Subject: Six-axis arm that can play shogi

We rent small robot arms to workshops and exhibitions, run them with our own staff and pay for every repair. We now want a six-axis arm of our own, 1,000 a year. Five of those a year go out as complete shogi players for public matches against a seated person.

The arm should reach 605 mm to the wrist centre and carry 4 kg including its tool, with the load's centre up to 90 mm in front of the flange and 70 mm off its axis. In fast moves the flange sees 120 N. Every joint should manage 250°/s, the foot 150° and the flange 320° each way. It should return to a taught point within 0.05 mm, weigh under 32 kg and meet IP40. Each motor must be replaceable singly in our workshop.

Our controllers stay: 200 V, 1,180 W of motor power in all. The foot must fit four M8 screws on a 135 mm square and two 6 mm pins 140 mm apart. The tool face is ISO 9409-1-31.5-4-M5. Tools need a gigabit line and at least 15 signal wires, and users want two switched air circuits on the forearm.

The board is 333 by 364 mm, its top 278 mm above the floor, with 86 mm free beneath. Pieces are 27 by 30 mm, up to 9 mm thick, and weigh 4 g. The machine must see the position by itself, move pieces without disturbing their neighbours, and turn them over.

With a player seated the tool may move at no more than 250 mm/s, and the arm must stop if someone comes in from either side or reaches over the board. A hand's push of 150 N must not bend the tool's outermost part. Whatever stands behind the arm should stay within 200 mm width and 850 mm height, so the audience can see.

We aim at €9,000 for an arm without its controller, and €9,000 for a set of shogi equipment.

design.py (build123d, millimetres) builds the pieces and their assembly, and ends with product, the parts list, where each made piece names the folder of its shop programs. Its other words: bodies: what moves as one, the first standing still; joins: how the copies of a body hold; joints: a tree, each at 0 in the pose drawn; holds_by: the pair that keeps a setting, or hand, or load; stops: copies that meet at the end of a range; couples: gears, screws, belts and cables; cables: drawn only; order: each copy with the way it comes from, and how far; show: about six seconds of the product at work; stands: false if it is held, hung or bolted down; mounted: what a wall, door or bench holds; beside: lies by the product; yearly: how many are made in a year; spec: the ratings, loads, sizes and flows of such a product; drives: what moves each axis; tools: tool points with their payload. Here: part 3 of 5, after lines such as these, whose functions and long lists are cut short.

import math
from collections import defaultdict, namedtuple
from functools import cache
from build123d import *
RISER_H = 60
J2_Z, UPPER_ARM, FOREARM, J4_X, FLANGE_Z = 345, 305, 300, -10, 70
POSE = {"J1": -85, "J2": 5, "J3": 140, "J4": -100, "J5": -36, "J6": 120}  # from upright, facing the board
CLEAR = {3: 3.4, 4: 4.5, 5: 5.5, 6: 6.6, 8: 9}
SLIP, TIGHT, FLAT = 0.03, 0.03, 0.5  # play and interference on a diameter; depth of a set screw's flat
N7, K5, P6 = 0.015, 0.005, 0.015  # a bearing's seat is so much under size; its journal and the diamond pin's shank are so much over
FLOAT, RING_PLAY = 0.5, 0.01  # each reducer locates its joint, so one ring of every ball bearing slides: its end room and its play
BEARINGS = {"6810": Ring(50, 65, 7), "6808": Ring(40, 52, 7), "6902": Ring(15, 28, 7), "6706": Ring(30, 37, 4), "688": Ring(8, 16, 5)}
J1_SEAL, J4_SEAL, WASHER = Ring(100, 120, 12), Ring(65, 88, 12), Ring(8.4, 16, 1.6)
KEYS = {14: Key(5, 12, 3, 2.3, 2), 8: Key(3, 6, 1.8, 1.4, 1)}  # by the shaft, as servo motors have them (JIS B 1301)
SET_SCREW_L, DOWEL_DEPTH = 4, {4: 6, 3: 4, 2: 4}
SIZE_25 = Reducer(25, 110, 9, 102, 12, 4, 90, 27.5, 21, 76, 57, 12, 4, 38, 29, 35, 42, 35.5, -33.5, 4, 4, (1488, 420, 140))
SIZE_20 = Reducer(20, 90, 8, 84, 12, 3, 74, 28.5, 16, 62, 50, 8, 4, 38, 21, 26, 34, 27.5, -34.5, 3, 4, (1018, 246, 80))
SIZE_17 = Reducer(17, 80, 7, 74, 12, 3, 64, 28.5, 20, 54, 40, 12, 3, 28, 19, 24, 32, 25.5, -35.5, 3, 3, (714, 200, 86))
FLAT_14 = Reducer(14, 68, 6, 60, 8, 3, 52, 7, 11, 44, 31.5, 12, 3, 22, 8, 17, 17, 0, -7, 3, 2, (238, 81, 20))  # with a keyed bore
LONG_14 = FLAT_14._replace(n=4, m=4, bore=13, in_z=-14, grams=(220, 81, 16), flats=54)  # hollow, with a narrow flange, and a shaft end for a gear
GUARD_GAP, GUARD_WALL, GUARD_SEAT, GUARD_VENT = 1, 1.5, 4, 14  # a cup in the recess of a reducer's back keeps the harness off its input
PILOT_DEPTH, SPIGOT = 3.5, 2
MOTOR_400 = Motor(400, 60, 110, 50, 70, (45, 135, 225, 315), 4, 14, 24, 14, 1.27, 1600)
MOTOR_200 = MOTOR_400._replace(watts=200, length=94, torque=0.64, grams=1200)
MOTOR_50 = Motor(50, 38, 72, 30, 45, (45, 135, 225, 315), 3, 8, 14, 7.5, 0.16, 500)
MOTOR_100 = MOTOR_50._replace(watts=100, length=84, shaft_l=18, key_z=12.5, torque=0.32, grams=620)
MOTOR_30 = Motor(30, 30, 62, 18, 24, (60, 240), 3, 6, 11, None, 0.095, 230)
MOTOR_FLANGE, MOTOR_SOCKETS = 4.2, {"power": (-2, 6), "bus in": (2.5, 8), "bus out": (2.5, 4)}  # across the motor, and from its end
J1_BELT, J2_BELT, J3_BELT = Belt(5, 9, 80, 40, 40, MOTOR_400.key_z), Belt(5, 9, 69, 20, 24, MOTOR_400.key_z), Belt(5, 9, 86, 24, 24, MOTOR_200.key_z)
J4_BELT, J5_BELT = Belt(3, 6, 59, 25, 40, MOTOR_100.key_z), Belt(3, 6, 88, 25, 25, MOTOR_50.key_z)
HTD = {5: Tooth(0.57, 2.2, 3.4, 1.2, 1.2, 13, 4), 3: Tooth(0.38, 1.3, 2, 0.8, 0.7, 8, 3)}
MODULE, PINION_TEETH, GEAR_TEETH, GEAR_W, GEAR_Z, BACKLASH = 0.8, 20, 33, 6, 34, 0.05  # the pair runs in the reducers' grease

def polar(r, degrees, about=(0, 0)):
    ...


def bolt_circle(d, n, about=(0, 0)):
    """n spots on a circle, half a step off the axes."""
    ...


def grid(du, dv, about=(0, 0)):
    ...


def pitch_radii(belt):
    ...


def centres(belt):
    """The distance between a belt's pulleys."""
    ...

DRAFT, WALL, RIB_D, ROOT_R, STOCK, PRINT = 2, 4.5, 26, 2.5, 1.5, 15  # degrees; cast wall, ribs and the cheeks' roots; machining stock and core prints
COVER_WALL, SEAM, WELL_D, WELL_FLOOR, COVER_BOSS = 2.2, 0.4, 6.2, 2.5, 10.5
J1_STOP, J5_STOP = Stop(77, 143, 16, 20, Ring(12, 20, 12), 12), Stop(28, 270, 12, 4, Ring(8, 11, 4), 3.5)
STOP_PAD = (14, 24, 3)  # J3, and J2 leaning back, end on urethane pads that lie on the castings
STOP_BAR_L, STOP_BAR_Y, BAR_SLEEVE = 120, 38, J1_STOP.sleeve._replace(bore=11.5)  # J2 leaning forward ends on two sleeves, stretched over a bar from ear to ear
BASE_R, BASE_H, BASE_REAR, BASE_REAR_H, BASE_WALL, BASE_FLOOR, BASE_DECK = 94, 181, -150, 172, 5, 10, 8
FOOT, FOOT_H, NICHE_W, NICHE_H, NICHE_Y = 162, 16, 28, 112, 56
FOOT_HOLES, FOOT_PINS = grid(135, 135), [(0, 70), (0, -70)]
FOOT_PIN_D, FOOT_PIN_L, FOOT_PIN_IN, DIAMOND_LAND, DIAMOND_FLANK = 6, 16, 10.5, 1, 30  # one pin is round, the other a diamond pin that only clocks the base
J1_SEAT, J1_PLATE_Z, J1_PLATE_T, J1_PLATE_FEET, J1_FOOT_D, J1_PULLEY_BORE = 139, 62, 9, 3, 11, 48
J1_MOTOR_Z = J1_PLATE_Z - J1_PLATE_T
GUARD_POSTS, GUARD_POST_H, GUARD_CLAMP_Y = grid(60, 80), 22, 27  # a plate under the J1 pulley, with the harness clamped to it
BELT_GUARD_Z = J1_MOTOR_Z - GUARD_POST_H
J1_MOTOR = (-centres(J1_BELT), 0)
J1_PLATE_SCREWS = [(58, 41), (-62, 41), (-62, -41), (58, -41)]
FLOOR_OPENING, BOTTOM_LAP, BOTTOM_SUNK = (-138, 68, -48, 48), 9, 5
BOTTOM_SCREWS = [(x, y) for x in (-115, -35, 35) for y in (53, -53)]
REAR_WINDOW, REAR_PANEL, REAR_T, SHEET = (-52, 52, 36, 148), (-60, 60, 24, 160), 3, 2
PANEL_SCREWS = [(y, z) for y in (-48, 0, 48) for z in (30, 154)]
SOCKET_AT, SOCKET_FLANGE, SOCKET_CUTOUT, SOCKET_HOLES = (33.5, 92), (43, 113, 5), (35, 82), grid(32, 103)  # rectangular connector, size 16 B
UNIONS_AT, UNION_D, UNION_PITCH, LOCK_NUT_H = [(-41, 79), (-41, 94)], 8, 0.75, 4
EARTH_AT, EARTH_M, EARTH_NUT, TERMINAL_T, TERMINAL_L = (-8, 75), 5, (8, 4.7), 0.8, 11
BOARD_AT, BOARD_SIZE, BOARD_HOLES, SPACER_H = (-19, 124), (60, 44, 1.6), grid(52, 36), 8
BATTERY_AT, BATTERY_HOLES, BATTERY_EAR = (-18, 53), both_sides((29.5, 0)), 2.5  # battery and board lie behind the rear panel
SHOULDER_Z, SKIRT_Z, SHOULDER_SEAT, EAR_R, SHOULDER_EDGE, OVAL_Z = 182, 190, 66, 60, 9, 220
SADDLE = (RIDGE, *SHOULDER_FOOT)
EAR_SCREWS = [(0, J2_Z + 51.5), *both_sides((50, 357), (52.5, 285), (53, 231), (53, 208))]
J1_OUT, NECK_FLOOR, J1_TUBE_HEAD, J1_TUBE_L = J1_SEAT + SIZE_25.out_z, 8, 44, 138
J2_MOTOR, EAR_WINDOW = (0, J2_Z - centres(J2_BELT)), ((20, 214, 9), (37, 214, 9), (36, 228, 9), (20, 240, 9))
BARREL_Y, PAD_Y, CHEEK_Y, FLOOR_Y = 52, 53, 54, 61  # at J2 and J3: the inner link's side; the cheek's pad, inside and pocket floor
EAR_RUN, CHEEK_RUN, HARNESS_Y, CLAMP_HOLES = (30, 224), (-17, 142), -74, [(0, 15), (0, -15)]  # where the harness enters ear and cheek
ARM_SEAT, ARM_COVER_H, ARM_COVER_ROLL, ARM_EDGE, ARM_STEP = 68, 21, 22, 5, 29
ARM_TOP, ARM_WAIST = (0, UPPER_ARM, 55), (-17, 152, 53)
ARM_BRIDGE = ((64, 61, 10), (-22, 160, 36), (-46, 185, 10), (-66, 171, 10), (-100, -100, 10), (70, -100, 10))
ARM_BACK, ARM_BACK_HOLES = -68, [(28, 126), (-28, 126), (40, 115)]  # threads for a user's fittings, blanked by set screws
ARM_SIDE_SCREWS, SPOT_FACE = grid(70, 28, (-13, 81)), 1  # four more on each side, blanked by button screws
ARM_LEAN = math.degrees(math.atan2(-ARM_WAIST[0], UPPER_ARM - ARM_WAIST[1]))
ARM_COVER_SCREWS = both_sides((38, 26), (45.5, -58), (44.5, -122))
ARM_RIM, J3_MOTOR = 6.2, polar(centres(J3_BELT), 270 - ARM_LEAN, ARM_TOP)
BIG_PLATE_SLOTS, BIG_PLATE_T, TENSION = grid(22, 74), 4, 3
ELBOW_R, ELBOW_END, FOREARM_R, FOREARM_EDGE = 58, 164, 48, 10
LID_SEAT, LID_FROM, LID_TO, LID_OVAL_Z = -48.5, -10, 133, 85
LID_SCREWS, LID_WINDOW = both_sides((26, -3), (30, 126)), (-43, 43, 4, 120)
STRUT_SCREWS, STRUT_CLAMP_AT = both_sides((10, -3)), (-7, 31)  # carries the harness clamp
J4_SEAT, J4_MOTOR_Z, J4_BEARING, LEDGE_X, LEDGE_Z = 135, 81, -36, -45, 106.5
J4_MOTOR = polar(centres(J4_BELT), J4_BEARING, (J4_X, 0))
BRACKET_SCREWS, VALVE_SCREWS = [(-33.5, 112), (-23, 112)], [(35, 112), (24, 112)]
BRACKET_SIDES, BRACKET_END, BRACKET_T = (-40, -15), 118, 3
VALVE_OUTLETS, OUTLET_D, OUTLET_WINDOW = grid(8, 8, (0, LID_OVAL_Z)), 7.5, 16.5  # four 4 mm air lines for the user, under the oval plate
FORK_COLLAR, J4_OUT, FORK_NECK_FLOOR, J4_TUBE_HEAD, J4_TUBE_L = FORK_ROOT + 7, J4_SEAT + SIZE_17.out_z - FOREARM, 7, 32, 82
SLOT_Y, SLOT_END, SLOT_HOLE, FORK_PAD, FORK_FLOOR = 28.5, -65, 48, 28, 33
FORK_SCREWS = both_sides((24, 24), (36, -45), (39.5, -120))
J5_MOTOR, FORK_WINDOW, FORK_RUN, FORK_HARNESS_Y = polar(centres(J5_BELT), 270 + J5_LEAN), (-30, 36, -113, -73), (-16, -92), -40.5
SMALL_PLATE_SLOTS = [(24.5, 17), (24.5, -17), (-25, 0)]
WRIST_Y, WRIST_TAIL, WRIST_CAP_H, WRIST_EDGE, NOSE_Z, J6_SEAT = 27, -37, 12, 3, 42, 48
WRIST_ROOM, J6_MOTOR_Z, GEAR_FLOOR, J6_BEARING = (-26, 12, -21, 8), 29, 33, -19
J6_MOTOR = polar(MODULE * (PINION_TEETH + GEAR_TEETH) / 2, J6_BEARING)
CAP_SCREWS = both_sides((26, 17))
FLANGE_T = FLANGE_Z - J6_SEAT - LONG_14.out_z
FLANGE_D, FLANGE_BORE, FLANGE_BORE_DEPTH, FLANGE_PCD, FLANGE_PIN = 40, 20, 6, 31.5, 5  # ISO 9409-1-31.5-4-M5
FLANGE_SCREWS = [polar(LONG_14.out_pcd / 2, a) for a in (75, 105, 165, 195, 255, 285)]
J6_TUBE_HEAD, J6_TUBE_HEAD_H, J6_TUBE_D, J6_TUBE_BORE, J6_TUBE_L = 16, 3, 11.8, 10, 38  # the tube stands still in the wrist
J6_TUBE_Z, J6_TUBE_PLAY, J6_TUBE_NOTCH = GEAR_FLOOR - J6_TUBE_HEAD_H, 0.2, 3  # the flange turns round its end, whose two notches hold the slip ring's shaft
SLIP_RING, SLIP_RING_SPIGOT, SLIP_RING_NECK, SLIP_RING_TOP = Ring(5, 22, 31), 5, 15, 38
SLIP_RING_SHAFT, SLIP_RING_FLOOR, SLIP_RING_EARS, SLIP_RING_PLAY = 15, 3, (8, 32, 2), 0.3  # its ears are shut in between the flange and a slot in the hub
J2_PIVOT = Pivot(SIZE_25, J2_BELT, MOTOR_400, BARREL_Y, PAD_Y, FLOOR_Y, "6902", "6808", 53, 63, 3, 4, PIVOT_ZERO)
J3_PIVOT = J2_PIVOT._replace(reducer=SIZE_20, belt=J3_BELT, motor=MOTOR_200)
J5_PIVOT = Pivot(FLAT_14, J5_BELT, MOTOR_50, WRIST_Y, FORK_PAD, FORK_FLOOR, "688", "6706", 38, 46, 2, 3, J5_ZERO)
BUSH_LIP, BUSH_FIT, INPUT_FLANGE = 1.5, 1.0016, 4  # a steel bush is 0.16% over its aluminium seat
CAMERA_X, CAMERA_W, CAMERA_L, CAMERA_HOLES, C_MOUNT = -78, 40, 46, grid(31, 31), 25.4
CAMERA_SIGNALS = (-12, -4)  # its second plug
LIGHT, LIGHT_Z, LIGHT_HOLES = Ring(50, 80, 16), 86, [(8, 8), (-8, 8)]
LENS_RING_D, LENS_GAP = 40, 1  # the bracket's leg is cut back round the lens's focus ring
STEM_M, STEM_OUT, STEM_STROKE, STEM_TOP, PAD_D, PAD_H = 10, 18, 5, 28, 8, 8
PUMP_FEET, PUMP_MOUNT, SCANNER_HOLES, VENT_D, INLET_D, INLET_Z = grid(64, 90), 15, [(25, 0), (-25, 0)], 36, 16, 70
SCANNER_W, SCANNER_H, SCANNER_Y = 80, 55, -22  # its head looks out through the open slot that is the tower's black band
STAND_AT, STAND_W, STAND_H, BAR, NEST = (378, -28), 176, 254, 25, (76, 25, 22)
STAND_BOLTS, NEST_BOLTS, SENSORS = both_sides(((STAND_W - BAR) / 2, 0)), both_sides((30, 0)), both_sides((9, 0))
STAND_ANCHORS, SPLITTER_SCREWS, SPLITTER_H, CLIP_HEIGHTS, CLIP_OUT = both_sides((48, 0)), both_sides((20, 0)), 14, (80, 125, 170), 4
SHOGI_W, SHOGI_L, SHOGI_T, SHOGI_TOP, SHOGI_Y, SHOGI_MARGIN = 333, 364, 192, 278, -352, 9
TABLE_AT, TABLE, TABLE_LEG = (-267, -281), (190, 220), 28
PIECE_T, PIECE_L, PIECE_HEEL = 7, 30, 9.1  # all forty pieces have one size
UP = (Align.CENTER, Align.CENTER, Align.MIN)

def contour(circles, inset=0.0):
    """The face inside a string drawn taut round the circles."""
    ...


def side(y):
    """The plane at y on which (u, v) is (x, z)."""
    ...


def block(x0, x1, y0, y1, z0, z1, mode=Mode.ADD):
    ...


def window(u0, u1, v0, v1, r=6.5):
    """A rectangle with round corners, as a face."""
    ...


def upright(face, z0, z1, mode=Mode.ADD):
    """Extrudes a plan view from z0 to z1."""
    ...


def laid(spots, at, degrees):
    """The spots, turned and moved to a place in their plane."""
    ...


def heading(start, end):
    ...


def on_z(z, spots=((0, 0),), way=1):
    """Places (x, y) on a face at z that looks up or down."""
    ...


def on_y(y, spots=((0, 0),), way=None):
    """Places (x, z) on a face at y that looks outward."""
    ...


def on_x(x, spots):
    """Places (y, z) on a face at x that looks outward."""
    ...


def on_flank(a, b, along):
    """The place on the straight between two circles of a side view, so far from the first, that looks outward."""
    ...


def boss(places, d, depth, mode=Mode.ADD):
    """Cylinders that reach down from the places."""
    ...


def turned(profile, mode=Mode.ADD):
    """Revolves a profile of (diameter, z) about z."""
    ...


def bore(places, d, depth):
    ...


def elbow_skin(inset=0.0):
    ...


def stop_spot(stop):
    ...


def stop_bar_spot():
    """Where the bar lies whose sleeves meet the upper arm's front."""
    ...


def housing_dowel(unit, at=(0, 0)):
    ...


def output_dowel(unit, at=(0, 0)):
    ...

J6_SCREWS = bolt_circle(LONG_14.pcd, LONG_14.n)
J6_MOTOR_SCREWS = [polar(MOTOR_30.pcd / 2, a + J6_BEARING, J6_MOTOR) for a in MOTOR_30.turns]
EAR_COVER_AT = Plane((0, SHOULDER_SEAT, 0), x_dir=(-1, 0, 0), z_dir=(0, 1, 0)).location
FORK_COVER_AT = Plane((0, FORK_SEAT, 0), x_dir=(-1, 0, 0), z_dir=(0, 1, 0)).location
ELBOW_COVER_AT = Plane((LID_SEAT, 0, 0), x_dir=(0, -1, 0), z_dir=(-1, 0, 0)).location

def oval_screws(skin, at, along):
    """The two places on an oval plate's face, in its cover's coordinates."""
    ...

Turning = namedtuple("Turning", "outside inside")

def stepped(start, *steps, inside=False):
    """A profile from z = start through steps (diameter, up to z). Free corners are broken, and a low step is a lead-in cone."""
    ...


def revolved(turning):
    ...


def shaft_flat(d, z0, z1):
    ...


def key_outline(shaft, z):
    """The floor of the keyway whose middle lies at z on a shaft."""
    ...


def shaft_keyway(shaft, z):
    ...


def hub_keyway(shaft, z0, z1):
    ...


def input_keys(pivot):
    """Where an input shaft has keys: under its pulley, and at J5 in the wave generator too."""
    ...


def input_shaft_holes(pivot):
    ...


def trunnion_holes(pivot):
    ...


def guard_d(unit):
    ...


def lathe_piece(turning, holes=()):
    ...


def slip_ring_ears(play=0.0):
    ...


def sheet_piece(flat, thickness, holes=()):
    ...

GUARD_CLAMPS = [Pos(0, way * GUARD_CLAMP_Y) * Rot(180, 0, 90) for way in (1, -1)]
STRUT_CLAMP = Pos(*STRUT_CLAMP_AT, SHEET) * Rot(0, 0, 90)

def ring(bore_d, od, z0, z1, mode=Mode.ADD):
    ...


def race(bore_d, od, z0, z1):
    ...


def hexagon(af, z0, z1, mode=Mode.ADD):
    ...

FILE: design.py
def make_key(shaft):
    with BuildPart() as key:
        extrude(key_outline(shaft, 0), amount=KEYS[shaft].width)
    return key.part


def make_stop_pad():
    """It lies across a casting's parting, and follows the draft."""
    length, width, t = STOP_PAD
    fall = width / 2 * math.tan(math.radians(DRAFT))
    with BuildPart() as pad:
        with BuildSketch(Plane.YZ):
            Polygon((0, 0), (width / 2, -fall), (width / 2, t - fall), (0, t), (-width / 2, t - fall), (-width / 2, -fall), align=None)
        extrude(amount=length / 2, both=True)
    return pad.part


def make_guard_post():
    with BuildPart() as post:
        hexagon(7, 0, GUARD_POST_H)
        boss(on_z(0), 4, 8)
        bore(on_z(GUARD_POST_H), 4, 8)
    return post.part


def make_pin(d, length):
    return lathe_piece(Turning(stepped(0, (d, length)), [(0, 0), (0, length)]))


def make_diamond_pin():
    """Its head bears on two lands only, square to the line between the foot's pins."""
    slope = math.tan(math.radians(DIAMOND_FLANK))
    tip = (math.sqrt((FOOT_PIN_D - SLIP) ** 2 - DIAMOND_LAND**2) + DIAMOND_LAND / slope) / 2
    with BuildPart() as pin:
        revolved(Turning(stepped(0, (FOOT_PIN_D + P6, FOOT_PIN_IN), (FOOT_PIN_D - SLIP, FOOT_PIN_L)), [(0, 0), (0, FOOT_PIN_L)]))
        with BuildSketch(Plane.XY.offset(FOOT_PIN_IN)):
            Circle(FOOT_PIN_D)
            Polygon((tip, 0), (0, tip * slope), (-tip, 0), (0, -tip * slope), mode=Mode.SUBTRACT)
        extrude(amount=FOOT_PIN_L, mode=Mode.SUBTRACT)
    return pin.part


def make_nut(d, af, height):
    with BuildPart() as nut:
        hexagon(af, 0, height)
        Hole(d / 2)
    return nut.part


def make_earth_terminal():
    with BuildPart() as terminal:
        upright(contour([(0, 0, 4.5), (0, TERMINAL_L - 4, 2)]), 0, TERMINAL_T)
        block(-2, 2, TERMINAL_L - 5, TERMINAL_L, 0, 4)
        Hole(EARTH_M / 2 + 0.15)
    return terminal.part


def make_spacer():
    return make_nut(3, 5.5, SPACER_H)


def make_bearing_ring(name, outer):
    """One ring of a ball bearing; the shields and the balls go with the outer one."""
    d, od, w = BEARINGS[name]
    section = 0.3 * (od - d)
    track = d + 0.5 * section
    with BuildPart() as part:
        if outer:
            race(od - section, od, 0, w)
            ring(d + section + 0.1, od - section, 0.4, w - 0.4)
            ring(track + 0.1, od - section, 0.3 * w + 0.05, 0.7 * w - 0.05)
        else:
            race(d, d + section, 0, w)
            ring(track, od, 0.3 * w, 0.7 * w, Mode.SUBTRACT)
    return part.part


def make_lip_seal(seal):
    d, od, w = seal
    with BuildPart() as part:
        turned([(od, 0), (od, w), (d + 3, w), (d, 0.45 * w), (d, 0.35 * w), (d + 4, 0.25 * w), (d + 6, w - 2), (od - 4, w - 2), (od - 4, 0)])
    return part.part


def make_reducer_housing(unit):
    """Circular spline and outer race of the crossed roller bearing."""
    top, way = unit.out_z - SPIGOT - 1, unit.shaft + 0.1
    with BuildPart() as housing:
        body = unit.body - SLIP
        turned([(way, -unit.depth), (body - 1.6, -unit.depth), (body, 0.8 - unit.depth), (body, 0), (unit.od, 0), (unit.od, unit.flange), (body, unit.flange),
                (body, top), (unit.out_d + 0.1, top), (unit.out_d + 0.1, 2), (way, 2)])
        if unit.flats:
            Box(2 * unit.od, unit.flats, unit.od, mode=Mode.INTERSECT)
        bore(on_z(unit.flange, bolt_circle(unit.pcd, unit.n)), CLEAR[unit.m], unit.flange)
        bore(on_z(unit.flange, housing_dowel(unit)), unit.pin + SLIP, unit.flange)
        if unit.in_pcd:
            bore(on_z(-unit.depth, way=-1), guard_d(unit), GUARD_SEAT)
    return housing.part

def make_reducer_output(unit):
    """Flexspline and inner race."""
    with BuildPart() as output:
        revolved(Turning(stepped(2.1, (unit.out_d - SLIP, unit.out_z)), stepped(2.1, (unit.shaft + 0.1, unit.out_z - PILOT_DEPTH), (unit.pilot, unit.out_z), inside=True)))
        bore(on_z(unit.out_z, bolt_circle(unit.out_pcd, unit.out_n)), unit.out_m, 2.3 * unit.out_m)
        bore(on_z(unit.out_z, output_dowel(unit)), unit.out_pin + SLIP, DOWEL_DEPTH[unit.out_pin] + FLOAT)
    return output.part


def make_wave_generator(unit):
    """The hollow input shaft."""
    with BuildPart() as shaft:
        race(unit.bore, unit.shaft, unit.in_z, unit.out_z - PILOT_DEPTH)
        if unit.in_pcd:
            race(unit.bore, unit.in_d - SLIP, unit.in_z, -unit.depth - 0.1)
            bore(on_z(unit.in_z, bolt_circle(unit.in_pcd, 6), -1), 3, 5)
        elif unit.in_z < -unit.depth:
            race(unit.bore, unit.shaft + TIGHT, unit.in_z, unit.in_z + GEAR_W)
            ring(unit.bore, unit.shaft + 3, unit.in_z + GEAR_W, -unit.depth - 0.1)
        else:
            hub_keyway(unit.bore, unit.in_z, unit.out_z)
    return shaft.part


def stator_outline(frame):
    if frame < MOTOR_50.frame:
        return Face(Wire.make_circle(frame / 2))
    return contour([(*spot, frame / 10) for spot in bolt_circle(0.8 * frame / math.cos(math.pi / 8), 8)])


def motor_stack(motor):
    """Where stator, brake and encoder end, behind the flange at z = 0."""
    return [-round(motor.length * share) for share in (0.56, 0.79, 1)]


def motor_holes(motor, z=0):
    return on_z(z, [polar(motor.pcd / 2, a) for a in motor.turns])


def make_motor_stator(motor):
    end, half = motor_stack(motor)[0], motor.frame / 2
    with BuildPart() as stator:
        upright(stator_outline(motor.frame), end, 0)
        if len(motor.turns) == 4:
            upright(window(-half, half, -half, half, motor.frame / 11), -MOTOR_FLANGE, 0)
        boss(on_z(SHEET), motor.pilot - SLIP, SHEET)
        bore(on_z(-8), 0.5 * motor.frame + 1, -end - 12)
        Hole(motor.shaft / 2 + 0.05)
        bore(motor_holes(motor), motor.m, 6)
    return stator.part


def make_motor_rotor(motor):
    stator, brake, _ = motor_stack(motor)
    with BuildPart() as rotor:
        boss(on_z(motor.shaft_l), motor.shaft - 0.02, motor.shaft_l - brake + 4)
        boss(on_z(-8.1), 0.5 * motor.frame, -stator - 12.2)
        boss(on_z(stator - 3), 0.7 * motor.frame, 2)  # brake disc
        if motor.key_z:
            shaft_keyway(motor.shaft, motor.key_z)
        else:
            shaft_flat(motor.shaft, 3, motor.shaft_l)
    return rotor.part


def make_motor_brake(motor):
    top, end, _ = motor_stack(motor)
    with BuildPart() as brake:
        ring(motor.shaft + 1, motor.frame - 1, end, top)
        bore(on_z(top - 2.8), 0.7 * motor.frame + 1, 2.4)
    return brake.part


def make_motor_encoder(motor):
    _, top, end = motor_stack(motor)
    with BuildPart() as encoder:
        boss(on_z(top), 0.8 * motor.frame, top - end)
        fillet(encoder.edges().sort_by(Axis.Z)[0], 2)
        block(0, motor.frame / 2 - 1, -5, 5, end + 1, end + 11)  # keyed sockets: power and brake, and the encoder bus's two beside them
        bore(on_z(top), motor.shaft + 1, 5)
    return encoder.part


def make_pulley(pitch, teeth, shaft, flanged=True, unit=None):
    """A pulley about its middle plane: with a keyway and a set screw at +x, with a plain bore, or with a hub that bolts to a reducer's input."""
    form = HTD[pitch]
    r, half = teeth * pitch / math.tau - form.line, form.length / 2
    with BuildPart() as pulley:
        with BuildSketch():
            Circle(r)
            with PolarLocations(r, teeth):
                Polygon((0.2, 0.55 * form.width), (-form.depth, 0.3 * form.width), (-form.depth, -0.3 * form.width), (0.2, -0.55 * form.width), align=None, mode=Mode.SUBTRACT)
        extrude(amount=half, both=True)
        if flanged:
            boss(on_z(half) + on_z(-half, way=-1), 2 * r + pitch + 1, form.rim)
        if unit:
            seat = J4_SEAT + unit.in_z - J4_MOTOR_Z - J4_BELT.height
            turned([(0, half), (unit.in_d + 5, half), (unit.in_d + 5, seat + SPIGOT), (unit.in_d, seat + SPIGOT), (unit.in_d, seat), (0, seat)])
            bore(on_z(seat, bolt_circle(unit.in_pcd, 6)), CLEAR[3], seat + half)
        elif shaft in KEYS:
            hub_keyway(shaft, -half, half)
            bore(on_x(r + 1, [(0, 0)]), form.screw, r + 1)
        Hole(shaft / 2)
    return pulley.part


def belt_point(belt, s, h):
    """The point s along the belt from where it leaves the motor's pulley, and h outside its pitch line."""
    (r1, r2), c = pitch_radii(belt), centres(belt)
    a = math.asin((r1 - r2) / c)
    run, wrap = c * math.cos(a), r2 * (math.pi - 2 * a)
    s %= belt.teeth * belt.pitch
    if s < run:
        return (r1 + h) * math.sin(a) + s * math.cos(a), (r1 + h) * math.cos(a) - s * math.sin(a)
    if s < run + wrap:
        return polar(r2 + h, 90 - math.degrees(a + (s - run) / r2), (c, 0))
    s -= run + wrap
    if s < run:
        return c + (r2 + h) * math.sin(a) - s * math.cos(a), -(r2 + h) * math.cos(a) - s * math.sin(a)
    return polar(r1 + h, math.degrees(a - (s - run) / r1) - 90)


def pulley_turns(belt):
    """How far the two pulleys are turned to take the belt's teeth."""
    far = round((centres(belt) + belt.driven * belt.pitch / 4) / belt.pitch)
    return heading((0, 0), belt_point(belt, -belt.pitch * (belt.driver // 5), 0)), heading((centres(belt), 0), belt_point(belt, far * belt.pitch, 0))


def make_belt(belt):
    form, (r1, r2) = HTD[belt.pitch], pitch_radii(belt)
    tooth = [(-0.45, 0), (-0.24, 0.9), (0.24, 0.9), (0.45, 0)]
    inside = [belt_point(belt, k * belt.pitch + u * form.width, 0.03 - form.line - h * form.depth) for k in range(belt.teeth) for u, h in tooth]
    with BuildPart() as band:
        back = contour([(0, 0, r1 + form.back), (centres(belt), 0, r2 + form.back)])
        upright(Face(back.outer_wire(), [Wire.make_polygon(inside)]), -belt.width / 2, belt.width / 2)
    return band.part


def make_harness_clamp(width, height, middle):
    """A nylon clamp whose opening lies along x. Its bow swings up to take the harness, and latches at the slit."""
    reach = CLAMP_HOLES[0][1] + 4
    with BuildPart() as clamp:
        block(-5, 5, -reach, reach, 0, 2)
        extrude(Plane.YZ * window(-width / 2 - 2, width / 2 + 2, 0, middle + height / 2 + 1.2, 2), amount=5, both=True)
        extrude(Plane.YZ * window(-width / 2, width / 2, middle - height / 2, middle + height / 2, height / 2 - 0.1), amount=5, both=True, mode=Mode.SUBTRACT)
        block(-5, 5, 0, reach, middle, middle + 0.3, Mode.SUBTRACT)
        bore(on_z(2, CLAMP_HOLES), CLEAR[3], 2)
    return clamp.part


def make_cable_clip():
    """Holds a 4 mm lead along x."""
    with BuildPart() as clip:
        block(-6, 6, -6, 6, 0, 1)
        block(-4, 4, -3.2, 3.2, 1, CLIP_OUT + 1.5)
        bore(on_x(6, [(0, CLIP_OUT)]), 4.2, 12)
    return clip.part


def make_hole_plug(d, grip):
    with BuildPart() as plug:
        barb = [(d - 0.2, -grip - 0.1), (d + 0.8, -grip - 0.1), (d - 1, -grip - 3)]
        turned([(0, 1.5), (d + 2, 1.5), (d + 4, 0), (d - 0.2, 0), *barb, (d - 2.6, -grip - 3), (d - 2.6, 0), (0, 0)])
    return plug.part


def make_slip_ring_housing():
    """Carries the brushes and turns with the flange. The camera's leads leave by its neck, beyond the camera arm."""
    way, d, h = SLIP_RING
    with BuildPart() as housing:
        upright(slip_ring_ears(), 0, SLIP_RING_EARS[2])
        Hole(FLANGE_BORE / 2)
        revolved(Turning(
            stepped(-SLIP_RING_SPIGOT, (FLANGE_BORE - SLIP, 0), (d, h), (SLIP_RING_NECK, SLIP_RING_TOP)),
            stepped(-SLIP_RING_SPIGOT, (SLIP_RING_SHAFT + 0.1, h - 1.5), (way, SLIP_RING_TOP), inside=True),
        ))
    return housing.part


def make_slip_ring_shaft():
    """Carries the rings and stands still. Its mouth slips over the J6 cable tube, with a key in each notch."""
    top, key, tube_end = SLIP_RING.width - 1.6, (J6_TUBE_NOTCH - 0.1) / 2, J6_TUBE_Z + J6_TUBE_L - FLANGE_Z
    with BuildPart() as shaft:
        ring(J6_TUBE_BORE, SLIP_RING_SHAFT - 1, tube_end - J6_TUBE_NOTCH + FLOAT, tube_end)
        block(-SLIP_RING_SHAFT, SLIP_RING_SHAFT, -key, key, -SLIP_RING_SPIGOT, 0, Mode.INTERSECT)
        revolved(Turning(
            stepped(-SLIP_RING_SPIGOT, (SLIP_RING_SHAFT, top)),
            stepped(-SLIP_RING_SPIGOT, (J6_TUBE_D + 0.1, SLIP_RING_FLOOR), (SLIP_RING.bore, top), inside=True),
        ))
    return shaft.part


def make_main_socket():
    (width, length, t), (insert_w, insert_l) = SOCKET_FLANGE, SOCKET_CUTOUT
    with BuildPart() as socket:
        for w, l, z0, z1, mode in ((width, length, 0, t, Mode.ADD), (width, length - 20, t, 28, Mode.ADD),
                                   (insert_w - 1, insert_l - 1, -8, 0, Mode.ADD), (insert_w, insert_l, 16, 28, Mode.SUBTRACT)):
            upright(window(-w / 2, w / 2, -l / 2, l / 2, 3), z0, z1, mode)
        boss([place for way in (1, -1) for place in on_y(way * (length / 2 - 6), [(0, 16)])], 6, 4)  # pins for the hood's lever
        block(insert_w / 2 - 2, insert_w / 2, 20, 23, 16, 28)  # key
        bore(on_z(t, SOCKET_HOLES), CLEAR[4], t)
    return socket.part


def make_stand_socket():
    """A splitter box: the two sensors plug in from above, and the controller's lead from the rear."""
    with BuildPart() as box:
        upright(window(-25, 25, -9, 9, 3), 0, SPLITTER_H)
        boss(on_z(SPLITTER_H + 5, SENSORS), 8, 5)
        boss(on_y(22, [(0, SPLITTER_H / 2 + 0.5)]), 12, 13)
        bore(on_y(22, [(0, SPLITTER_H / 2 + 0.5)]), 9, 8)
        bore(on_z(SPLITTER_H, SPLITTER_SCREWS), CLEAR[3], SPLITTER_H)
    return box.part


def make_panel_fitting(d, way):
    """A socket or union that screws into a panel at z = 0."""
    with BuildPart() as fitting:
        boss(on_z(10), d, 20)
        hexagon(d + 3, 0, 3)
        bore(on_z(10), way, 20 if way < 5 else 8)
    return fitting.part


def make_battery():
    with BuildPart() as pack:
        extrude(Plane.YZ * window(-15, 15, 0, 15, 7), amount=26, both=True)
        upright(window(-33, 33, -5, 5, 3), 0, BATTERY_EAR)
        bore(on_z(BATTERY_EAR, BATTERY_HOLES), CLEAR[3], BATTERY_EAR)
    return pack.part


def make_valve_block():
    """Two double-solenoid valves on a manifold, in the elbow's coordinates."""
    with BuildPart() as valves:
        block(LEDGE_X - SHEET, LEDGE_X, 18, 41, 54, BRACKET_END - 1)
        block(LEDGE_X, LEDGE_X + 10, 18, 41, 60, 94)
        block(LEDGE_X, LEDGE_X + 10, -9, 18, LID_OVAL_Z - 9, LID_OVAL_Z + 9)
        for y in (19, 30):
            block(LEDGE_X + 10, LEDGE_X + 22, y, y + 10, 55, 99)
        bore(on_x(LEDGE_X - SHEET, VALVE_SCREWS), CLEAR[4], SHEET)
        boss(on_x(LEDGE_X - 10, VALVE_OUTLETS), OUTLET_D, 10)
        bore(on_x(LEDGE_X - 10, VALVE_OUTLETS), 4, 14)
    return valves.part


def make_camera():
    half = CAMERA_W / 2
    with BuildPart() as camera:
        upright(window(-half, half, -half, half, 3), -CAMERA_L, 0)
        boss(on_z(-CAMERA_L), 14, 14)  # plugs: network, and signals
        boss(on_z(-CAMERA_L, [CAMERA_SIGNALS]), 9, 14)
        block(-half - 3, -half, -13, 13, 6 - CAMERA_L, -8)  # mounting plate
        bore(on_x(-half - 3, grid(12, 16, (0, -CAMERA_L / 2 - 1))), 4, 3)
        bore(on_z(0), C_MOUNT, 6)
        bore(on_z(0, CAMERA_HOLES), 3, 6)
    return camera.part


def make_lens():
    with BuildPart() as lens:
        turned([(0, -4), (C_MOUNT, -4), (C_MOUNT, 0), (30, 0), (30, 9), (LENS_RING_D, 9), (LENS_RING_D, 17), (38, 17), (38, 19), (42, 19), (42, 30), (64, 44), (64, 50), (60, 50), (36, 34), (0, 36)])
    return lens.part


def make_ring_light():
    d, od, w = LIGHT
    with BuildPart() as light:
        turned([(d, 0), (od - 2, 0), (od, 1), (od, w), (od - 4, w), (d, w / 2)])
        block(-od / 2, -od / 2 + 8, -13, 13, 0, w - 3)
        bore(on_x(-od / 2, LIGHT_HOLES), 3, 7)
    return light.part


def make_stem_body():
    with BuildPart() as body:
        boss(on_z(0), STEM_M, STEM_TOP - 10)
        hexagon(12, 0, 3)
        Hole(3.03)
    return body.part


def make_stem_plunger():
    with BuildPart() as plunger:
        ring(2.5, 6, -STEM_TOP, STEM_OUT)
        ring(2.5, 9, -STEM_TOP, 10 - STEM_TOP)  # swivelling push-in fitting, and the stop
        ring(2.5, 7.5, 3 + STEM_STROKE, STEM_OUT)
        bore(on_z(STEM_OUT), 5, 6)
    return plunger.part


def make_suction_pad():
    with BuildPart() as pad:
        turned([(2, -4), (5, -4), (5, 0), (7, 0), (7, 3), (4.5, 3.5), (4.5, 5.5), (PAD_D, PAD_H), (PAD_D - 1, PAD_H), (2, 6)])
    return pad.part


def make_vacuum_pump():
    with BuildPart() as pump:
        upright(window(-39, 39, -52, 52), 0, 3)
        block(-25, 25, -50, 0, 3, 75)
        boss(on_y(65, [(0, 30)]), 48, 65)
        boss(on_y(-62, [(0, 60)]), 8, 12)
        bore(on_z(3, PUMP_FEET), CLEAR[4], 3)
    return pump.part


def make_pump_mount():
    with BuildPart() as mount:
        boss(on_z(PUMP_MOUNT), PUMP_MOUNT, PUMP_MOUNT)
        bore(on_z(PUMP_MOUNT) + on_z(0, way=-1), 4, 6.5)
    return mount.part


def make_scanner():
    with BuildPart() as scanner:
        upright(window(-SCANNER_W / 2, SCANNER_W / 2, -SCANNER_W / 2, SCANNER_W / 2), 0, SCANNER_H)
        turned([(0, SCANNER_H), (60, SCANNER_H), (72, SCANNER_H + 30), (72, SCANNER_H + 40), (0, SCANNER_H + 40)])
        bore(on_z(0, SCANNER_HOLES, -1), 4, 8)
    return scanner.part


def make_piece_sensor():
    with BuildPart() as sensor:
        boss(on_z(30), STEM_M, 48)
        hexagon(13, 0, 4)
    return sensor.part


# ---- What the robot works on
SQUARE = ((SHOGI_W - 2 * SHOGI_MARGIN) / 9, (SHOGI_L - 2 * SHOGI_MARGIN) / 9)


def make_shogi_board():
    leg = SHOGI_TOP - SHOGI_T
    with BuildPart(mode=Mode.PRIVATE) as foot:
        turned([(0, 0), (34, 0), (60, 20), (68, 42), (56, 62), (36, 70), (52, leg), (0, leg)])  # the carved legs are round
    with BuildPart() as board:
        block(-SHOGI_W / 2, SHOGI_W / 2, -SHOGI_L / 2, SHOGI_L / 2, leg, SHOGI_TOP)
        with Locations(*grid(SHOGI_W - 110, SHOGI_L - 110)):
            add(foot.part)
        with BuildSketch(Plane.XY.offset(SHOGI_TOP)):  # the lines by which the squares are read
            with GridLocations(SQUARE[0], 0, 10, 1):
                Rectangle(1, 9 * SQUARE[1] + 1)
            with GridLocations(0, SQUARE[1], 1, 10):
                Rectangle(9 * SQUARE[0] + 1, 1)
        extrude(amount=-0.5, mode=Mode.SUBTRACT)
    return board.part


def make_shogi_piece():
    with BuildPart() as piece:
        with BuildSketch():
            Polygon((-13.5, -PIECE_L / 2), (13.5, -PIECE_L / 2), (10, 11), (0, PIECE_L / 2), (-10, 11), align=None)
        extrude(amount=10)
        split(bisect_by=Plane((0, 0, PIECE_T), z_dir=(0, PIECE_HEEL - PIECE_T, PIECE_L / 2)), keep=Keep.BOTTOM)
    return piece.part


def make_table_top():
    return sheet_piece(Face.make_rect(*TABLE), 3)


def make_table_frame():
    top, legs = SHOGI_TOP - 3, grid(TABLE[0] - TABLE_LEG - 8, TABLE[1] - TABLE_LEG - 8)
    with BuildPart() as frame:
        upright(Face.make_rect(*TABLE), top - 10, top)
        with Locations(*legs):
            Box(TABLE_LEG, TABLE_LEG, top, align=UP)
        for x, y in legs[1:3]:
            block(x, -x, y - 8, y + 8, 50, 70)
    return frame.part


BASE = Pos(0, 0, RISER_H) * Rot(0, 0, -90)
SHOULDER = BASE * Rot(0, 0, POSE["J1"])
J2_AT = SHOULDER * Pos(0, 0, J2_Z)
ARM = J2_AT * Rot(0, POSE["J2"], 0)
J3_AT = ARM * Pos(0, 0, UPPER_ARM)
ELBOW = J3_AT * Rot(0, POSE["J3"], 0)
FORK = ELBOW * Pos(J4_X, 0, FOREARM) * Rot(0, 0, POSE["J4"])
WRIST = FORK * Rot(0, POSE["J5"], 0)
TOOL = WRIST * Pos(0, 0, FLANGE_Z) * Rot(0, 0, POSE["J6"])
REAR = BASE * Plane.YZ.offset(BASE_REAR - REAR_T).location
STAND = Pos(*STAND_AT)
FLIP, HALF_TURN = Rot(180, 0, 0), Rot(0, 0, 180)
BACK = (0, 0, -1)


def point(frame, *xyz):
    return [round(c, 4) for c in (frame * Pos(*xyz)).position]


def direction(frame, way):
    return [round(c, 7) for c in (frame * Pos(*way)).position - frame.position]


def cheek_drive(link, at, joint, floor):
    """A motor's frame: z along its shaft, x toward the joint that it drives."""
    return link * Plane((at[0], floor, at[1]), x_dir=(joint[0] - at[0], 0, joint[1] - at[1]), z_dir=(0, 1, 0)).location


Drive = namedtuple("Drive", "on moves frame motor belt reducer ratio speed")
DRIVES = {
    "J1": Drive("base", "shoulder", BASE * Pos(*J1_MOTOR, J1_MOTOR_Z) * FLIP, MOTOR_400, J1_BELT, SIZE_25, 80, 425),
    "J2": Drive("shoulder", "upper arm", cheek_drive(SHOULDER, J2_MOTOR, (0, J2_Z), FLOOR_Y), MOTOR_400, J2_BELT, SIZE_25, 100, 283),
    "J3": Drive("upper arm", "elbow", cheek_drive(ARM, J3_MOTOR, ARM_TOP, FLOOR_Y), MOTOR_200, J3_BELT, SIZE_20, 100, 309),
    "J4": Drive("elbow", "fork", ELBOW * Pos(*J4_MOTOR, J4_MOTOR_Z) * Rot(0, 0, 180 + J4_BEARING), MOTOR_100, J4_BELT, SIZE_17, 50, 425),
    "J5": Drive("fork", "wrist", cheek_drive(FORK, J5_MOTOR, (0, 0), FORK_FLOOR), MOTOR_50, J5_BELT, FLAT_14, 100, 327),
    "J6": Drive("wrist", "flange", WRIST * Pos(*J6_MOTOR, J6_MOTOR_Z) * Rot(0, 0, 180 + J6_BEARING), MOTOR_30, None, LONG_14, 30, 680),
}
REDUCER_TORQUE = {"J1": (82, 178), "J2": (87, 204), "J3": (52, 107), "J4": (21, 44), "J5": (7.8, 19), "J6": (4, 9)}  # N m, rated and peak
EFFICIENCY, OVERLOAD = 0.68, 3  # the reducers' inputs run in shielded bearings, without the drag of a lip seal

# ---- Assembly. Each step places its copies; ways are given in the piece's own coordinates.
PLACES, BODIES, JOINS, DRIVE_COPIES = defaultdict(list), defaultdict(list), [], defaultdict(dict)
LINKS = {"base": "Base-1", "shoulder": "Shoulder-1", "upper arm": "Upper arm-1", "elbow": "Elbow housing-1", "fork": "Fork-1", "wrist": "Wrist housing-1", "flange": "Tool flange-1"}


def put(piece, body, places, travel, way=(0, 0, 1), join=None):
    places = places if isinstance(places, list) else [places]
    names = [f"{piece}-{len(PLACES[piece]) + k + 1}" for k in range(len(places))]
    PLACES[piece] += places
    BODIES[body] += names
    JOINS.extend([name, *join] for name in names if join)
    return {"put": names, "from": direction(places[0], way), "travel": travel}


def together(*steps):
    return {**steps[0], "put": [name for step in steps for name in step["put"]]}


def aside(name, steps, frame, way, travel):
    return [{"group": name, "steps": steps}, {"put": [f"@{name}"], "from": direction(frame, way), "travel": travel}]


def screws(m, length, body, frame, places, travel=30, kind="Screw"):
    return put(f"{kind} M{m}x{length}", body, [frame * place for place in places], travel + length)


def dowel(d, length, body, frame, places, tight_in):
    """A dowel that goes its depth into the face at the places."""
    return put(f"Dowel {d}x{length}", body, [frame * place * Pos(0, 0, -DOWEL_DEPTH[d]) for place in places], 60, join=(tight_in, "press"))


def housing_pin(joint, frame, body):
    unit = DRIVES[joint].reducer
    return dowel(unit.pin, 16 if unit.pin > 3 else 10, body, frame, on_z(0, housing_dowel(unit)), LINKS[body])


def fit_motor(joint, frame):
    drive = DRIVES[joint]
    name, turn = f"Motor {drive.motor.watts} W", pulley_turns(drive.belt)[0] if drive.belt else 0
    step = together(
        put(f"{name} stator", drive.on, frame, 40, BACK),
        put(f"{name} rotor", f"{joint} rotor", drive.frame * Rot(0, 0, turn), 0),
        put(f"{name} brake", drive.on, frame, 0),
        put(f"{name} encoder", drive.on, frame, 0),
    )
    DRIVE_COPIES[joint].update(motor=step["put"][:2], frame=frame)
    return step


def fit_reducer(joint, frame, output, wave, travel=90):
    """At J2, J3 and J5 the output is screwed to the cheek, and the housing turns with the link."""
    drive = DRIVES[joint]
    held, free = (drive.moves, drive.on) if joint in ("J2", "J3", "J5") else (drive.on, drive.moves)
    return together(put(f"{joint} reducer housing", held, frame, travel), put(f"{joint} reducer output", free, output, 0), put(f"{joint} wave generator", f"{joint} input", wave, 0))


def fit_bearing(name, frame, outer, inner, way=(0, 0, 1), outer_join=None, inner_join=None):
    return together(put(f"Bearing {name} outer ring", outer, frame, 60, way, outer_join), put(f"Bearing {name} inner ring", inner, frame, 0, way, inner_join))


def pulley_frame(joint, driven):
    drive = DRIVES[joint]
    return drive.frame * Pos(driven * centres(drive.belt), 0, drive.belt.height) * Rot(0, 0, pulley_turns(drive.belt)[driven])


def input_frame(joint, frame):
    """A reducer's frame, turned with the pulley on its input."""
    return Plane(frame.position, x_dir=direction(pulley_frame(joint, 1), (1, 0, 0)), z_dir=direction(frame, (0, 0, 1))).location


def fit_key(shaft, body, frame):
    key = KEYS[shaft]
    return put(f"Key {key.width}x{key.width}x{key.length}", body, frame, 15, (1, 0, 0))


def fit_pulley(joint, driven):
    """The key carries the torque, and a set screw on it takes up the play. The flanged pulley is the motor's, but at J1."""
    belt, shaft = DRIVES[joint].belt, DRIVES[joint].motor.shaft
    frame, body, key = pulley_frame(joint, driven), f"{joint} {'input' if driven else 'rotor'}", KEYS[shaft]
    kind = "Plain pulley" if driven or joint == "J1" else "Pulley"
    step = put(f"{kind} {belt.pitch}M {belt.driven if driven else belt.driver}T bore {shaft}", body, frame, 30)
    DRIVE_COPIES[joint][driven] = step["put"][0]
    head = on_x(shaft / 2 - key.depth + key.width + SET_SCREW_L, [(0, 0)])
    return [fit_key(shaft, body, frame), step, screws(HTD[belt.pitch].screw, SET_SCREW_L, body, frame, head, 12, "Set screw")]


def fit_belt(joint):
    """It is hooked over the flanged pulley and slid sideways onto the plain one; at J4 that one is lowered into its loop."""
    drive = DRIVES[joint]
    return {"put": put(f"{joint} belt", drive.on, drive.frame * Pos(0, 0, drive.belt.height), 0)["put"], "in_place": "wound"}


def motor_unit(joint, plate_name, thickness, socket_turn, kind="Screw"):
    drive = DRIVES[joint]
    return [
        put(plate_name, drive.on, drive.frame, 0),
        fit_motor(joint, drive.frame * Rot(0, 0, socket_turn)),
        screws(drive.motor.m, thickness + 4, drive.on, drive.frame, motor_holes(drive.motor, thickness), kind=kind),
        *fit_pulley(joint, 0),
    ]


def fit_cheek_motor(joint, plate_name, thickness, slots, socket_turn):
    drive = DRIVES[joint]
    way_in = [direction(drive.frame, move) for move in ((0, 0, drive.motor.length + 5), (150, 0, 0))]
    return [
        {"group": f"{joint} motor unit", "steps": motor_unit(joint, plate_name, thickness, socket_turn)},
        {"put": [f"@{joint} motor unit"], "path": way_in},
        screws(drive.motor.m, thickness + 6, drive.on, drive.frame, on_z(thickness, slots)),
    ]


def reducer_frame(pivot):
    return on_y(pivot.pad - pivot.reducer.out_z)[0]


def fit_barrel(joint, pivot, link, fork):
    """On the bench: the reducer goes in from the left."""
    drive, unit, seat = DRIVES[joint], pivot.reducer, reducer_frame(pivot)
    return [
        housing_pin(joint, link * seat, drive.moves),
        fit_reducer(joint, link * seat, fork * seat, input_frame(joint, fork * seat)),
        screws(unit.m, {25: 16, 20: 14, 14: 12}[unit.size], drive.moves, link * seat, on_z(unit.flange, bolt_circle(unit.pcd, unit.n))),
    ]


def close_pivot(joint, pivot, link, fork, bush, trunnion):
    """With the link between the cheeks: centre, clock and screw it on, and fit input shaft, bearings and trunnion."""
    drive, unit, spinning = DRIVES[joint], pivot.reducer, f"{joint} input"
    left, right, cheeks = fork * on_y(pivot.floor)[0], fork * on_y(-pivot.floor)[0], LINKS[drive.on]
    shaft, journal = input_frame(joint, fork * reducer_frame(pivot)) * Pos(0, 0, unit.in_z), left * Pos(0, 0, BUSH_LIP - BEARINGS[pivot.small].width)
    pressed = (f"{joint} input shaft-1", "press")
    steps = [
        put(bush, drive.on, left, 30, join=(cheeks, "press")),
        dowel(unit.out_pin, 16 if unit.in_pcd else 12, drive.on, left, on_z(pivot.pad - pivot.floor, output_dowel(unit)), cheeks),
        screws(unit.out_m, 16 if unit.in_pcd else 10, drive.on, left, on_z(0, bolt_circle(unit.out_pcd, unit.out_n))),
    ]
    if unit.in_pcd:
        steps += [
            put(f"{joint} input shaft", spinning, shaft, 180, BACK),
            screws(3, 8, spinning, shaft, input_shaft_holes(pivot)[0].places, 90, "Button screw"),
            put(f"{joint} input guard", drive.moves, link * reducer_frame(pivot), 90, BACK, (f"{joint} reducer housing-1", "press")),
            fit_bearing(pivot.small, journal, drive.on, spinning, inner_join=pressed),
        ]
    else:
        stop = fork * on_y(-pivot.pad, [stop_spot(J5_STOP)])[0]
        shaft_unit = [
            put(f"{joint} input shaft", spinning, shaft, 0),
            fit_bearing(pivot.small, journal, drive.on, spinning, outer_join=(f"{bush}-1", "glue"), inner_join=pressed),
            fit_key(unit.bore, spinning, shaft * Pos(0, 0, input_keys(pivot)[1])),
        ]
        stop_unit = [put("Wrist stop pin", drive.on, stop, 0), put("J5 stop pad", drive.on, stop * FLIP, 10, join=("Wrist stop pin-1", "glue"))]
        steps += [*aside("J5 shaft unit", shaft_unit, left, (0, 0, 1), 50), *aside("J5 stop", stop_unit, right, (0, 0, 1), 30)]
    return [
        *steps,
        fit_bearing(pivot.large, fork * on_y(BEARINGS[pivot.large].width - pivot.side)[0], drive.moves, drive.on, outer_join=(LINKS[drive.moves], "press")),
        put(trunnion, drive.on, right, 50),
        screws(pivot.m, 10 if unit.in_pcd else 6, drive.on, right, trunnion_holes(pivot)[0].places),
        *fit_pulley(joint, 1),
        fit_belt(joint),
    ]


def fit_clamp(body, frame, piece="Harness clamp", length=4):
    return [put(piece, body, frame, 30), screws(3, length, body, frame, on_z(2, CLAMP_HOLES))]


def fit_covers(piece, body, frames, spots):
    return [step for frame in frames for step in (put(piece, body, frame, 45), screws(3, 8, body, frame, on_z(WELL_FLOOR, spots)))]


def build_base():
    seat, plate_at, guard_at = (BASE * Pos(0, 0, z) for z in (J1_SEAT, J1_PLATE_Z, BELT_GUARD_Z - SHEET))
    wave = input_frame("J1", seat)
    sleeve, board = wave * Pos(0, 0, SIZE_25.in_z), REAR * Pos(*BOARD_AT, REAR_T + SPACER_H)
    first, pulley = put("Base", "base", BASE, 0), f"Pulley 5M 40T bore {J1_PULLEY_BORE}"
    DRIVE_COPIES["J1"][1] = f"{pulley}-1"
    belt_drive = [
        put("J1 sleeve", "J1 input", sleeve, 0),
        fit_bearing("6810", plate_at * Pos(0, 0, -BEARINGS["6810"].width), "base", "J1 input", BACK, inner_join=("J1 sleeve-1", "press")),
        put("J1 drive plate", "base", plate_at, 50, BACK),
        put(pulley, "J1 input", pulley_frame("J1", 1), 30, join=("J1 sleeve-1", "press")),
        *aside("J1 motor unit", motor_unit("J1", "Motor plate", BIG_PLATE_T, -90, "Button screw"), BASE, BACK, 130),
        screws(4, 12, "base", DRIVES["J1"].frame, on_z(BIG_PLATE_T, BIG_PLATE_SLOTS)),
        fit_belt("J1"),
        put("Guard post", "base", [BASE * p for p in on_z(J1_MOTOR_Z, GUARD_POSTS, -1)], 40),
    ]
    guard = [put("J1 belt guard", "base", guard_at, 0), *(step for clamp in GUARD_CLAMPS for step in fit_clamp("base", guard_at * clamp))]
    rear_panel = [
        put("Rear panel", "base", REAR, 0),
        put("Main socket", "base", REAR * on_z(0, [SOCKET_AT], -1)[0], 30),
        screws(4, 8, "base", REAR, on_z(-SOCKET_FLANGE[2], laid(SOCKET_HOLES, SOCKET_AT, 0), -1)),
        put("Air union", "base", [REAR * p for p in on_z(0, UNIONS_AT, -1)], 30),
        put("Union nut", "base", [REAR * p for p in on_z(REAR_T, UNIONS_AT)], 20),
        screws(EARTH_M, 10, "base", REAR, on_z(0, [EARTH_AT], -1)),
        put("Earth terminal", "base", REAR * Pos(*EARTH_AT, REAR_T), 20),
        put("Earth nut", "base", REAR * Pos(*EARTH_AT, REAR_T + TERMINAL_T), 20),
        put("Encoder battery", "base", REAR * Pos(*BATTERY_AT, REAR_T), 30),
        screws(3, 5, "base", REAR * Pos(*BATTERY_AT, REAR_T), on_z(BATTERY_EAR, BATTERY_HOLES)),
        put("Board spacer", "base", [board * p for p in on_z(-SPACER_H, BOARD_HOLES)], 20),
        screws(3, 6, "base", board, on_z(-SPACER_H - REAR_T, BOARD_HOLES, -1)),
        put("Battery board", "base", board, 30),
        screws(3, 5, "base", board, on_z(BOARD_SIZE[2], BOARD_HOLES)),
    ]
    return [
        first,
        housing_pin("J1", seat, "base"),
        fit_reducer("J1", seat, SHOULDER * Pos(0, 0, J1_SEAT), wave),
        screws(4, 16, "base", seat, on_z(SIZE_25.flange, bolt_circle(SIZE_25.pcd, SIZE_25.n)), 50),
        put("J1 lip seal", "base", BASE * Pos(0, 0, BASE_H - J1_SEAL.width), 30, join=("Base-1", "press")),
        *aside("J1 belt drive", belt_drive, BASE, BACK, 180),
        screws(4, 20, "base", plate_at, on_z(-J1_PLATE_T, J1_PLATE_SCREWS, -1), 50),
        screws(3, 8, "J1 input", sleeve, on_z(-INPUT_FLANGE, bolt_circle(SIZE_25.in_pcd, 6), -1), 110),
        *aside("belt guard", guard, BASE, BACK, 50),
        screws(4, 8, "base", guard_at, on_z(0, GUARD_POSTS, -1), kind="Button screw"),
        *aside("rear panel", rear_panel, REAR, BACK, 40),
        screws(4, 8, "base", REAR, on_z(0, PANEL_SCREWS, -1), kind="Button screw"),
        put("Bottom plate", "base", BASE * Pos(0, 0, BOTTOM_SUNK - SHEET), 20, BACK),
        screws(4, 8, "base", BASE, on_z(BOTTOM_SUNK - SHEET, BOTTOM_SCREWS, -1), kind="Button screw"),
    ]

def bolt_down():
    """Washers and foot bolts go into their niches from the side, then down."""
    steps = []
    for x, y in FOOT_HOLES:
        seat, path = BASE * Pos(x, y, FOOT_H), [[0, 0, 40], direction(BASE, (0, math.copysign(50, y), 0))]
        steps += [{"put": step["put"], "path": path} for step in (put("Washer M8", "base", seat, 0), screws(8, 35, "base", seat, on_z(WASHER.width)))]
    return steps


def neck_pin(joint, face, length):
    """The dowel that stands out of a neck, into a reducer's output."""
    drive = DRIVES[joint]
    step = dowel(drive.reducer.out_pin, length, drive.moves, face, on_z(0, output_dowel(drive.reducer)), LINKS[drive.moves])
    return {**step, "from": direction(face, BACK)}


def build_shoulder():
    stop, bar = SHOULDER * Pos(*stop_spot(J1_STOP), SHOULDER_Z), SHOULDER * on_y(0, [stop_bar_spot()], 1)[0]
    casting = [
        put("Shoulder", "shoulder", SHOULDER, 0),
        put("J1 cable tube", "shoulder", SHOULDER * Pos(0, 0, J1_OUT + NECK_FLOOR - 2), 30, BACK, ("Shoulder-1", "press")),
        neck_pin("J1", SHOULDER * Pos(0, 0, J1_OUT), 16),
        put("Stop pin", "shoulder", stop, 40, BACK, ("Shoulder-1", "glue")),
        put("J1 stop pad", "shoulder", stop * FLIP, 30, join=("Stop pin-1", "glue")),
    ]
    sleeves = put("J2 stop pad", "shoulder", [bar * Pos(0, 0, y - J1_STOP.sleeve.width / 2) for y in (STOP_BAR_Y, -STOP_BAR_Y)], 0, join=("Stop bar-1", "press"))
    return [
        *aside("shoulder", casting, SHOULDER, (0, 0, 1), 170),
        screws(4, 16, "shoulder", SHOULDER, on_z(J1_OUT + NECK_FLOOR, bolt_circle(SIZE_25.out_pcd, SIZE_25.out_n)), 240),
        put("Roof cap", "shoulder", SHOULDER, 170, join=("Shoulder-1", "snap")),
        put("Stop pad", "shoulder", SHOULDER * on_flank(*SADDLE[:2], 68), 20, join=("Shoulder-1", "glue")),
        put("Stop bar", "shoulder", bar * Pos(0, 0, -STOP_BAR_L / 2), STOP_BAR_L + 20, join=("Shoulder-1", "press")),
        {"put": sleeves["put"], "along": "Stop bar-1"},  # threaded on between the ears, before the bar is pressed home
        *fit_cheek_motor("J2", "Motor plate", BIG_PLATE_T, BIG_PLATE_SLOTS, 180),
    ]


def build_upper_arm():
    casting = [
        put("Upper arm", "upper arm", ARM, 0),
        put("Stop pad", "upper arm", ARM * on_flank(*ARM_BRIDGE[:2], 102), 20, join=("Upper arm-1", "glue")),
        put("Stop pad", "upper arm", ARM * on_flank(*ARM_BRIDGE[2:4], 8), 20, join=("Upper arm-1", "glue")),
        screws(4, SET_SCREW_L, "upper arm", ARM, on_x(ARM_BACK + 3, ARM_BACK_HOLES), kind="Set screw"),
        *(screws(3, 5, "upper arm", ARM, on_y(way * (BARREL_Y - SPOT_FACE), ARM_SIDE_SCREWS), kind="Button screw") for way in (1, -1)),
        *fit_barrel("J2", J2_PIVOT, ARM, J2_AT),
        *fit_cheek_motor("J3", "Motor plate", BIG_PLATE_T, BIG_PLATE_SLOTS, 180),
    ]
    return [
        *aside("upper arm", casting, ARM, (0, 0, 1), 160),
        *close_pivot("J2", J2_PIVOT, ARM, J2_AT, "Pilot bush", "Trunnion"),
    ]


def build_elbow():
    seat, motor = ELBOW * Pos(J4_X, 0, J4_SEAT), ELBOW * Pos(*J4_MOTOR, J4_MOTOR_Z)
    wave, first = input_frame("J4", seat), put("Elbow housing", "elbow", ELBOW, 0)
    strut_at, lid = ELBOW * Plane.YZ.offset(LID_SEAT - SHEET).location, ELBOW * ELBOW_COVER_AT
    bracket = [
        put("J4 motor bracket", "elbow", ELBOW * Pos(LEDGE_X, 0, J4_MOTOR_Z), 0),
        fit_motor("J4", motor * HALF_TURN),
        screws(3, 8, "elbow", motor, motor_holes(MOTOR_100, BRACKET_T), kind="Button screw"),
        *fit_pulley("J4", 0),
    ]
    reducer = [
        fit_reducer("J4", seat, seat * Rot(0, 0, POSE["J4"]), wave),
        put("J4 reducer pulley", "J4 input", pulley_frame("J4", 1), 20, BACK),
        screws(3, 14, "J4 input", pulley_frame("J4", 1), on_z(-HTD[3].length / 2, bolt_circle(SIZE_17.in_pcd, 6), -1), kind="Button screw"),
    ]
    DRIVE_COPIES["J4"][1] = "J4 reducer pulley-1"
    casting = [
        first,
        housing_pin("J4", seat, "elbow"),
        *fit_barrel("J3", J3_PIVOT, ELBOW, J3_AT),
    ]
    strut = [put("Harness strut", "elbow", strut_at, 0), *fit_clamp("elbow", strut_at * STRUT_CLAMP)]
    return [
        *aside("elbow", casting, ARM, (0, 0, 1), 220),
        *close_pivot("J3", J3_PIVOT, ELBOW, J3_AT, "Pilot bush", "Trunnion"),
        {"group": "J4 motor unit", "steps": bracket},
        {"put": ["@J4 motor unit"], "path": [direction(ELBOW, move) for move in ((-4, 0, 0), (0, 0, 6.7), (-120, 0, 0))]},
        screws(4, 8, "elbow", ELBOW, on_x(LEDGE_X - BRACKET_T, BRACKET_SCREWS)),
        fit_belt("J4"),
        *aside("J4 reducer unit", reducer, ELBOW, (0, 0, 1), 100),
        screws(3, 12, "elbow", seat, on_z(SIZE_17.flange, bolt_circle(SIZE_17.pcd, SIZE_17.n))),
        put("J4 lip seal", "elbow", ELBOW * Pos(J4_X, 0, ELBOW_END - J4_SEAL.width), 30, join=("Elbow housing-1", "press")),
        put("Valve block", "elbow", ELBOW, 60, (-1, 0, 0)),
        screws(4, 8, "elbow", ELBOW, on_x(LEDGE_X - SHEET, VALVE_SCREWS)),
        *aside("harness strut", strut, ELBOW, (-1, 0, 0), 50),
        screws(3, 8, "elbow", strut_at, on_z(0, STRUT_SCREWS, -1), kind="Button screw"),
        *fit_covers("Elbow cover", "elbow", [lid], LID_SCREWS),
        put("Elbow type plate", "elbow", lid, 20),
        put("Plate screw", "elbow", [lid * p for p in oval_screws(elbow_skin, ELBOW_COVER_AT, LID_OVAL_Z)], 20),
    ]


def build_fork():
    casting = [
        put("Fork", "fork", FORK, 0),
        put("J4 cable tube", "fork", FORK * Pos(0, 0, J4_OUT + FORK_NECK_FLOOR - 2), 30, BACK, ("Fork-1", "press")),
        neck_pin("J4", FORK * Pos(0, 0, J4_OUT), 10),
    ]
    return [
        *aside("fork", casting, FORK, (0, 0, 1), 100),
        screws(3, 12, "fork", FORK, on_z(J4_OUT + FORK_NECK_FLOOR, bolt_circle(SIZE_17.out_pcd, SIZE_17.out_n)), 180),
        put("Slot plug", "fork", FORK * Pos(0, 0, SLOT_END), 120, join=("Fork-1", "snap")),
        *fit_cheek_motor("J5", "J5 motor plate", SHEET, SMALL_PLATE_SLOTS, -90),
    ]


def build_wrist():
    seat, motor = WRIST * Pos(0, 0, J6_SEAT), DRIVES["J6"].frame
    first, mesh = put("Wrist housing", "wrist", WRIST, 0), Rot(0, 0, J6_BEARING + 180 / GEAR_TEETH)
    pinion = [fit_motor("J6", motor), put("J6 pinion", "J6 rotor", motor * Pos(0, 0, GEAR_Z - J6_MOTOR_Z), 20, join=("Motor 30 W rotor-1", "glue"))]
    reducer = [
        fit_reducer("J6", seat, seat * Rot(0, 0, POSE["J6"]), seat),
        put("J6 gear", "J6 input", WRIST * Pos(0, 0, GEAR_Z) * mesh, 20, BACK, ("J6 wave generator-1", "press")),
    ]
    flange = [
        put("Tool flange", "flange", TOOL, 0),
        neck_pin("J6", TOOL * Pos(0, 0, -FLANGE_T), 8),
        put("Dowel 5x12", "flange", TOOL * Pos(FLANGE_PCD / 2, 0, -5.5), 20, join=("Tool flange-1", "press")),
    ]
    housing = [
        first,
        housing_pin("J6", seat, "wrist"),
        put("J6 cable tube", "wrist", WRIST * Pos(0, 0, J6_TUBE_Z), 30, join=("Wrist housing-1", "press")),
        *aside("J6 motor unit", pinion, WRIST, BACK, 100),
        screws(3, 8, "wrist", WRIST, on_z(GEAR_FLOOR, J6_MOTOR_SCREWS)),
        *aside("J6 reducer unit", reducer, WRIST, (0, 0, 1), 40),
        screws(LONG_14.m, 12, "wrist", seat, on_z(LONG_14.flange, J6_SCREWS)),
        *fit_barrel("J5", J5_PIVOT, WRIST, FORK),
        *fit_covers("Wrist cap", "wrist", [WRIST * Pos(0, 0, WRIST_TAIL) * Rot(0, 180, 0)], CAP_SCREWS),
        *aside("flange", flange, TOOL, (0, 0, 1), 50),
        screws(3, 12, "flange", TOOL, on_z(-4, FLANGE_SCREWS)),
    ]
    return [*aside("wrist", housing, WRIST, (0, 0, 1), 130), *close_pivot("J5", J5_PIVOT, WRIST, FORK, "Wrist pilot bush", "Wrist trunnion")]


def close_covers():
    steps = []
    for piece, body, link, floor, start, end in (
        ("Harness clamp", "shoulder", SHOULDER, FLOOR_Y, EAR_RUN, (0, J2_Z)),
        ("Harness clamp", "upper arm", ARM, FLOOR_Y, CHEEK_RUN, ARM_TOP),
        ("Wrist harness clamp", "fork", FORK, FORK_FLOOR, FORK_RUN, (0, 0)),
    ):
        clamp = link * side(-floor).location * Pos((start[0] + end[0]) / 2, (start[1] + end[1]) / 2) * Rot(0, 0, heading(start, end))
        steps += fit_clamp(body, clamp, piece, 8 if floor == FLOOR_Y else 6)
    arm_cover = Plane((0, ARM_SEAT, 0), x_dir=(-1, 0, 0), z_dir=(0, 1, 0)).location
    sides = (Location(), HALF_TURN)
    return [
        *steps,
        *fit_covers("Shoulder cover", "shoulder", [SHOULDER * s * EAR_COVER_AT for s in sides], EAR_SCREWS),
        *fit_covers("Arm cover", "upper arm", [J3_AT * Rot(0, ARM_LEAN, 0) * s * arm_cover for s in sides], ARM_COVER_SCREWS),
        *fit_covers("Fork cover", "fork", [FORK * s * FORK_COVER_AT for s in sides], FORK_SCREWS),
        put("Shoulder type plate", "shoulder", SHOULDER * EAR_COVER_AT, 20, join=("Shoulder cover-1", "glue")),
    ]
